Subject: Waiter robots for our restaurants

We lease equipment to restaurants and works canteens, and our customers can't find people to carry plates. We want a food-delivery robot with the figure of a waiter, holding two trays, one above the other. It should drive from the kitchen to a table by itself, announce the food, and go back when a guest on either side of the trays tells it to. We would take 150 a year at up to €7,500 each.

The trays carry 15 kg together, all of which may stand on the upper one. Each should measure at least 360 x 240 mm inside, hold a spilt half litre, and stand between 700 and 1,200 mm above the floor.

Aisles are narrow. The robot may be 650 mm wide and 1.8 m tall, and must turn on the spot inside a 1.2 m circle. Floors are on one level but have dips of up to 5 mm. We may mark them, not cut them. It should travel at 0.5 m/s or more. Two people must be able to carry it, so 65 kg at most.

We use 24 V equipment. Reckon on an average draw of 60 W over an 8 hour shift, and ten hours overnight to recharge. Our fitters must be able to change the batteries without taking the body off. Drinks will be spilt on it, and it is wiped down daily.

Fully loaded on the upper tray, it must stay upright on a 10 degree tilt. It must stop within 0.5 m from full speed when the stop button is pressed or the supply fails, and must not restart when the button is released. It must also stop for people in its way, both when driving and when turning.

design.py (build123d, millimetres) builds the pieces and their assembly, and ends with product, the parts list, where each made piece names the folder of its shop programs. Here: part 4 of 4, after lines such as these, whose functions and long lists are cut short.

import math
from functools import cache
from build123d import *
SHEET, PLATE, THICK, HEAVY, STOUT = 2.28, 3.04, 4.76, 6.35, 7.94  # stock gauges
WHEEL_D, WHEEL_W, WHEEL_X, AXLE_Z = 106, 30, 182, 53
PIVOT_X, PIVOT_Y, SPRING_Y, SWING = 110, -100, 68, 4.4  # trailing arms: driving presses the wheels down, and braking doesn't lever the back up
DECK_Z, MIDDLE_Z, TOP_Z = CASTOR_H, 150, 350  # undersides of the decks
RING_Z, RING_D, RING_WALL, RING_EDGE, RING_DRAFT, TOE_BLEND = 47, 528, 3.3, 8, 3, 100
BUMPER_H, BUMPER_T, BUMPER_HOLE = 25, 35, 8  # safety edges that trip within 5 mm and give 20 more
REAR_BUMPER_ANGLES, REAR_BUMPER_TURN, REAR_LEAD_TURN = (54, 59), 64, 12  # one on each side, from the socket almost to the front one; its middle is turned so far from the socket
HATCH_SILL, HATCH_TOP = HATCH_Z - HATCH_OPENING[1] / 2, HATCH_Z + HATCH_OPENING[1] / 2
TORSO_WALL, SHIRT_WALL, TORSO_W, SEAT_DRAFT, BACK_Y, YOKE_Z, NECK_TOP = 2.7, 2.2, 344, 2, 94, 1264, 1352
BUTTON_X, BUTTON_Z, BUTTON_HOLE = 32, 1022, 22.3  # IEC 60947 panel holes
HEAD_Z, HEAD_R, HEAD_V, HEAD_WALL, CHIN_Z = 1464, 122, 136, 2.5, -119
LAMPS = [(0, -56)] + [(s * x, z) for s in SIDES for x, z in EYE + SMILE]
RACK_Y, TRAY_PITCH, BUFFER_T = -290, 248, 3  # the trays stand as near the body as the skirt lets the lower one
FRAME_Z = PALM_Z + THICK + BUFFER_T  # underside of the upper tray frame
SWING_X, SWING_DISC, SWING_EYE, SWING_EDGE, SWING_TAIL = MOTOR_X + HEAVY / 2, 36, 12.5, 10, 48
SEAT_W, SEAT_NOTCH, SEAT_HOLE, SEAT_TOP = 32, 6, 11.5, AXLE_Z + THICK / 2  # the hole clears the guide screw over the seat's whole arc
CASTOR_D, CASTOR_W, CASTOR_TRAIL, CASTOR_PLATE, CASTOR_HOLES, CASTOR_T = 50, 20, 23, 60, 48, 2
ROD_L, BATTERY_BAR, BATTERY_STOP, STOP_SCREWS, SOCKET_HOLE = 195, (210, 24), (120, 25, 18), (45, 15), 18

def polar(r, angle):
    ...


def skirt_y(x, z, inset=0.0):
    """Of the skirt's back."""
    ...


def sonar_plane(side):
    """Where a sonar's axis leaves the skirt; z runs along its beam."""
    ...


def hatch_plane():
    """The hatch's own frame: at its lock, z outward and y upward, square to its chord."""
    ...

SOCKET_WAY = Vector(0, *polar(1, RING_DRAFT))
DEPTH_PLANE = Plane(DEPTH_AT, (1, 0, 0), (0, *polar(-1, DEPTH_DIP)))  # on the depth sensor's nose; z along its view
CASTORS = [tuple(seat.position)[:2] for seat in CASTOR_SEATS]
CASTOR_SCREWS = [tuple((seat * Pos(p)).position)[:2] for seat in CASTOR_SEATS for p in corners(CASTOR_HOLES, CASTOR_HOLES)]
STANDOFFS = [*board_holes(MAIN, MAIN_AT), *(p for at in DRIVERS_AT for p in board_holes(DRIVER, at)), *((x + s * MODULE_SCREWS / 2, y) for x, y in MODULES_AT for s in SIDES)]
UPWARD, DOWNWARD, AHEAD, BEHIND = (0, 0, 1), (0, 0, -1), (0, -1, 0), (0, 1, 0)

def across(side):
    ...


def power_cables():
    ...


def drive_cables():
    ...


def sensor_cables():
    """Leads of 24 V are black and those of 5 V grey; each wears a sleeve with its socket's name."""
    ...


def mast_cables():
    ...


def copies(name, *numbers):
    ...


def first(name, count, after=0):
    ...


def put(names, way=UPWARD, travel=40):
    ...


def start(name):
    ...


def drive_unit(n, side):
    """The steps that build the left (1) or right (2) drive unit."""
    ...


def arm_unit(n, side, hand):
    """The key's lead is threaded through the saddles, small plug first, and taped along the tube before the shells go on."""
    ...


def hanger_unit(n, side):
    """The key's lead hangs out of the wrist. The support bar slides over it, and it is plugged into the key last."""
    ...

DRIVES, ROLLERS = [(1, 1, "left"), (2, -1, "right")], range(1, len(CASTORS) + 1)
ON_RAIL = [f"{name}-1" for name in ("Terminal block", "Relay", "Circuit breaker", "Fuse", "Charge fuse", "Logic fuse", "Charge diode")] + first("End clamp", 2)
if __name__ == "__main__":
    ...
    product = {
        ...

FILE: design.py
        "joints": [
            *({"name": f"{hand} suspension", "type": "hinge", "on": "frame", "moves": f"{hand} swing", "at": [s * PIVOT_X, PIVOT_Y, AXLE_Z], "axis": [1, 0, 0], "range": [-SWING, SWING]}
              for _, s, hand in DRIVES),  # the wheel follows an uneven floor 8 mm up and down. The rigid castors take no steps or ramps: the tape is laid on one level
            *({"name": f"{hand} wheel", "type": "hinge", "on": f"{hand} swing", "moves": f"{hand} wheel", "at": [s * WHEEL_X, 0, AXLE_Z], "axis": [1, 0, 0]} for _, s, hand in DRIVES),
            *({"name": f"swivel {n}", "type": "hinge", "on": "frame", "moves": f"castor fork {n}", "at": [x, y, DECK_Z], "axis": [0, 0, 1]} for n, (x, y) in enumerate(CASTORS, 1)),
            *({"name": f"castor {n}", "type": "hinge", "on": f"castor fork {n}", "moves": f"castor wheel {n}", "at": [x, y + CASTOR_TRAIL, CASTOR_D / 2], "axis": [1, 0, 0]} for n, (x, y) in enumerate(CASTORS, 1)),
            {"name": "stop", "type": "slide", "on": "frame", "moves": "stop button", "at": [BUTTON_X, BACK_Y, BUTTON_Z], "axis": [0, -1, 0], "range": [0, 5]},
            {"name": "key", "type": "hinge", "on": "frame", "moves": "key", "at": [-BUTTON_X, BACK_Y, BUTTON_Z], "axis": [0, 1, 0], "range": [-90, 0]},
            # The hatch stands locked. A quarter turn of its cam frees it; it then tilts out and lifts off its hooks
        ],
        "stops": [{"joint": f"{hand} suspension", "at": way * SWING, "between": [f"Spring seat-{n}", f"Rubber stop-{n + 1 - way}"]} for n, _, hand in DRIVES for way in (1, -1)],
        "springs": [{"copy": f"Spring-{n}", "from": [f"{hand} swing", [s * SWING_X, SPRING_Y, SEAT_TOP]], "to": ["frame", [s * SWING_X, SPRING_Y, MIDDLE_Z]]} for n, s, hand in DRIVES],
        "rolls": {"along": list(AHEAD), "wheels": [*([f"{hand} wheel", f"Tyre-{n}"] for n, _, hand in DRIVES), *([f"castor {n}", f"Castor wheel-{n}"] for n in ROLLERS)]},
        "drives": [{"joint": f"{hand} wheel", "by": [f"Gear motor-{n}", f"Gear motor shaft-{n}"], "rated": 1.98, "peak": 2.8, "speed": 660} for n, _, hand in DRIVES],
        "tools": [{"on": "Tray-1", "at": [0, RACK_Y, FRAME_Z + THICK], "payload_kg": 15}],
        # Under both of these loads the robot's centre lies 145 behind the front castors and 560 high: it tips at 13 degrees, and its back lifts at 148 N of braking,
        #   where the tyres give 85 to 120 N. Stopped dead by the base, it stays up from 0.7 m/s, which is more than its top speed.
        "carries": [{"on": ["Tray-1"], "newtons": 150}, {"on": ["Tray-2"], "newtons": 75}],
        # Rails: 24 V 25 Ah from both batteries, with a 20 A fuse in the link between them, through the 15 A fuse and the 10 A breaker to the terminal block. Minus is tied to the frame by a screw of its own.
        #   Charging, 29 V, 3 A, by a charger for lithium iron phosphate: from the socket through a diode, which keeps its pins dead, and a 5 A fuse. The yellow lead tells the main board that a charger is plugged in.
        #   Drive 24 V, 4.2 A at peak: through the relay's contact to both driver boards, each with a 4 A fuse. Logic 24 V, 1 A: through a 3.15 A fuse and the key switch. 5 V, 2 A: from the main board's LM2596.
        # Stop circuit, 24 V, 55 mA: the coils of the relay and of both driver boards' brake relays run through the stop button and two transistors of the main board.
        #   The controller opens one when the track is lost or while charging. A latch opens the other when the stop button or a safety edge has tripped it,
        #   and a supervisor trips it whenever the key switches the logic on or off. The controller reads it, and sets it again only after Start on the screen.
        # Each gear motor and its encoder: one six-core cable to its driver board (DRV8874, limited to 2.1 A), and one of eight cores on to the main board.
        #   When its brake relay drops, the motor is taken off the bridge and put across 6.8 ohm: with no supply at all, the loaded robot stops in 0.25 m from top speed, 0.61 m/s.
        #   There is no holding brake: on its level floor the gears' friction keeps it still, and staff can push it slowly.
        # Track and infrared sensors, the three safety edges and the card reader: through both lower decks to the main board's analogue and serial inputs.
        # Ultrasonic sensors, triggered in turn, and the voice module's speaker: down in front of the mast, plugged in through the hatch.
        # Depth sensor: inside the mast to a plug in the head. It watches the way of the trays, the ultrasonic sensors the way of the skirt, and the infrared ones the floor.
        #   The robot slows from 1 m and brakes at 0.4 m from what they see. Within that, and in reverse, it creeps at 0.1 m/s, which an edge stops in 20 mm. Turning on the spot, it moves the trays' corners no faster.
        # Screen, and stop button with key switch: inside the mast and through a service loop to two unlike plugs behind it. Face board: inside the mast.
        # Touch keys: inside the mast to a plug at each shoulder, and on through arm and support bar.
        "cables": power_cables() + drive_cables() + sensor_cables() + mast_cables(),
        "order": [
            *(step for n, s, _ in DRIVES for step in drive_unit(n, s)),
            *({"group": f"sensors {n}", "steps": [
                start(f"Sensor bracket-{n}"), put(f"Track sensor-{n}", (0, -v, 0)), put(copies("Track sensor screw", n, n + 2), (0, -v, 0)),
                put(f"Infrared sensor-{n}", (0, v, 0)), put(copies("Infrared sensor screw", n, n + 2), (0, v, 0))]} for n, v in ((1, -1), (2, 1))),
            start("Bottom deck-1"), put(first("Bottom grommet", 3)), put(first("Lower pillar", 4)), put(first("Pillar screw", 4), DOWNWARD),
            put("Ballast-1"), put(copies("Ballast screw"), DOWNWARD),
            put([c for part in ("plate", "fork", "wheel") for c in first(f"Castor {part}", len(CASTORS))], DOWNWARD),
            *({"put": [name], "path": [[0, 0, -12], list((Vector(at) - Vector(CASTORS[k // 4])) * 0.75), [0, 0, -70]]} for k, (name, at) in enumerate(zip(copies("Castor screw"), CASTOR_SCREWS))),
            put("@drive 1", DOWNWARD, 80), put("@drive 2", DOWNWARD, 80), put(copies("Fork screw"), DOWNWARD, 60),
            put("@sensors 1", DOWNWARD, 60), put("@sensors 2", DOWNWARD, 60), put(copies("Sensor bracket screw"), DOWNWARD, 60),
            put(first("Reader spacer", 2), DOWNWARD), put("Card reader-1", DOWNWARD), put(copies("Reader screw"), DOWNWARD, 60),
            {"group": "battery deck", "steps": [
                start("Middle deck-1"), put(first("Middle grommet", 2)), put(first("Upper pillar", 4)), put(first("Pillar screw", 4, 4), DOWNWARD), put(first("Spring post", 2), DOWNWARD),
                put(copies("Spring post screw")), put(first("Battery stop", 4)), put(copies("Battery stop screw")), put(first("Battery pad", 4)), put("Link fuse-1"), put(copies("Link fuse screw")),
                put(copies("Battery rod")), put(first("Rod nut", 2), UPWARD, ROD_L), put(first("Rod nut", 2, 2) + first("Rubber stop", 2), DOWNWARD)]},
            put(first("Spring", 2), UPWARD, 60), put("@battery deck", UPWARD, 100), put(first("Pillar screw", 4, 8)),
            put(first("Rubber stop", 2, 2), DOWNWARD), put(first("Guide screw", 2), DOWNWARD, 60),
            {"group": "mast", "steps": [
                start("Mast foot-1"), put("Mast-1"), put("Shoulder bar-1", AHEAD), put("Chest plate-1", AHEAD),
                put("Mast grommet-1", (1, 0, 0)), put("Mast grommet-2", BEHIND), put(first("Mast rivet nut", 4), AHEAD), put("Top deck-1", DOWNWARD), put(copies("Mast screw"), DOWNWARD)]},
            put("@mast"), put(first("Pillar screw", 4, 12)),
            # the batteries go in the way they are changed later, through where the hatch will be; a socket reaches their nuts through the top deck
            *({"put": names, "path": [[0, 0, lift], [0, 300, 0]]} for names, lift in ((first("Battery", 2), 19), (["Battery bar-1"], 18), (first("Pole boot", 4), 10))),
            put(first("Battery nut", 2)),
            put(first("Standoff", len(STANDOFFS))), put(["Main board-1", *first("Driver board", 2), "Voice module-1", "Radio module-1"]), put(copies("Board screw")),
            put("Rail-1"), put(copies("Rail screw") + copies("Earth screw")), *map(put, ON_RAIL),
            put("Base ring-1", UPWARD, 1400), put("Charging socket-1", -SOCKET_WAY, 18), put("Socket nut-1", SOCKET_WAY),
            put("Bumper-1", AHEAD, 140), *(put(f"Rear bumper-{n}", (*polar(1, 90 - s * REAR_BUMPER_TURN), 0), 160) for n, s, _ in DRIVES), put(first("Skirt washer", 6)),
            {"group": "panel", "steps": [
                start("Speaker panel-1"), put("Speaker-1", BEHIND), put(copies("Speaker screw"), BEHIND, 50), *(put(f"Sensor nut-{n}", sonar_plane(s).z_dir) for n, s, _ in DRIVES)]},
            {"group": "skirt", "steps": [
                start("Skirt-1"), put(first("Rivet nut", 6), DOWNWARD), put(first("Rivet nut", 4, 6)), {"put": ["@panel"], "path": [[0, 60, 0], [0, 0, -760]]},
                *(put(name, -sonar_plane(s).z_dir, 45) for n, s, _ in DRIVES for name in (f"Ultrasonic sensor-{n}", f"Sensor nut-{n + 2}")),
                {"put": ["Hatch-1"], "turn": {"at": [0, round(skirt_y(0, HATCH_SILL), 1), HATCH_SILL], "axis": [1, 0, 0], "angle": -1.5}, "path": [[0, 0, 7], [0, 60, 0]]},
                put("Cam lock-1", hatch_plane().z_dir), put("Lock nut-1", -hatch_plane().z_dir), put("Lock cam-1", -hatch_plane().z_dir)]},
            put("@skirt", UPWARD, 1350), put(copies("Skirt screw"), DOWNWARD), put("Waist band-1", UPWARD, 540), put(first("Waist washer", 4)), put(copies("Waist screw")),
            put(first("Back post", 4), BEHIND), put(first("Back post screw", 4), AHEAD),
            # the clamps stay slack until the arms are in, against the mast, and their hand plates lie on a gauge half a degree nose up
            put(first("Shoulder clamp", 2), BEHIND), put(first("Shoulder clamp", 2, 2), BEHIND), put(first("Shoulder bolt", 8), BEHIND, 55),
            {"group": "chest", "steps": [start("Chest block-1"), put(first("Chest insert", 4), BEHIND), put("Shirt front-1", AHEAD, 130), put("Waistcoat front-1", AHEAD, 130), put("Bow tie-1", AHEAD, 70),
                                         put(["Seam strip left-1", "Seam strip right-1"], BEHIND)]},
            put("@chest", AHEAD, 130), put(copies("Chest screw"), BEHIND),
            *(step for n, s, hand in DRIVES for step in (arm_unit(n, s, hand), put(f"@{hand} arm", across(s), 175))), put(first("Shoulder bolt", 2, 8), BEHIND, 55),
            put(first("Arm plug", 2), BEHIND, 70),
            {"group": "back", "steps": [
                start("Waistcoat back-1"), put("Nape-1", AHEAD, 100), put("Collar-1", BEHIND, 70), put("Touch screen-1", BEHIND, 50), put(copies("Screen screw"), AHEAD),
                put(["Stop button body-1", "Stop button head-1", "Key switch body-1", "Key switch barrel-1"], BEHIND),
                put(["Stop button nut-1", "Key switch nut-1"], AHEAD), put(["Stop button contacts-1", "Key switch contacts-1"], AHEAD)]},
            put("Head frame-1", AHEAD), put(copies("Neck screw"), AHEAD),
            {"group": "lamps", "steps": [start("Face board-1"), put(first("Face lamp", len(LAMPS)), AHEAD)]},
            {"group": "face", "steps": [
                start("Head front-1"), put("Lamp mask-1", AHEAD, 60), put("Face surround-1", AHEAD, 110), put("Visor-1", AHEAD, 60),
                put("Depth sensor-1", -DEPTH_PLANE.z_dir, 130), put(copies("Depth sensor screw"), -DEPTH_PLANE.z_dir, 130), put("@lamps", BEHIND, 90), put(copies("Face board screw"), BEHIND, 90)]},
            put("@face", AHEAD, 140), put("Head plug-1", BEHIND), put("Head back-1", BEHIND, 60),
            *(step for n, s, _ in DRIVES for step in (put(f"Ear cap-{n}", across(s)), put(first("Ear screw", 2, 2 * n - 2), across(s)))),
            {"group": "upper frame", "steps": [start("Tray frame-1"), put(first("Frame stud", 4)), put(first("Tray buffer", 4), DOWNWARD)]},
            put("@upper frame"), put(first("Stud nut", 4), DOWNWARD),
            *(step for n, s, _ in DRIVES for step in hanger_unit(n, s)),
            put("Tray frame-2", AHEAD, 280), *(put(first("Hanger screw", 2, 4 * n - 2), across(s)) for n, s, _ in DRIVES),
            # the back is wired on the bench and goes on last; its two plugs are mated while it is held a hand's length behind its place
            put(["Screen plug-1", "Switch plug-1"], BEHIND, 70), put("@back", BEHIND, 130), put(first("Back post screw", 4, 4), BEHIND),
            put("Tray-1"), {"put": ["Tray-2"], "path": [[0, 0, 10], [0, -360, 0]]},
        ],
        "show": [
            {"move": {"key": -90}, "seconds": 0.5}, {"light": True, "seconds": 0.5},
            {"move": {"roll": 900}, "seconds": 2.5},
            {"move": {"left suspension": 3, "right suspension": 3}, "seconds": 0.3}, {"move": {"left suspension": 0, "right suspension": 0}, "seconds": 0.3},
            {"move": {f"swivel {n}": 180 for n in ROLLERS}, "seconds": 0.6},
            {"move": {"roll": 700}, "seconds": 2},
        ],
        "spec": {"grams": 48000, "size": [RING_D + 2 * BUMPER_T, None, HEAD_Z + HEAD_V], "volts": 24, "watts": 60, "run_hours": 8},
    }
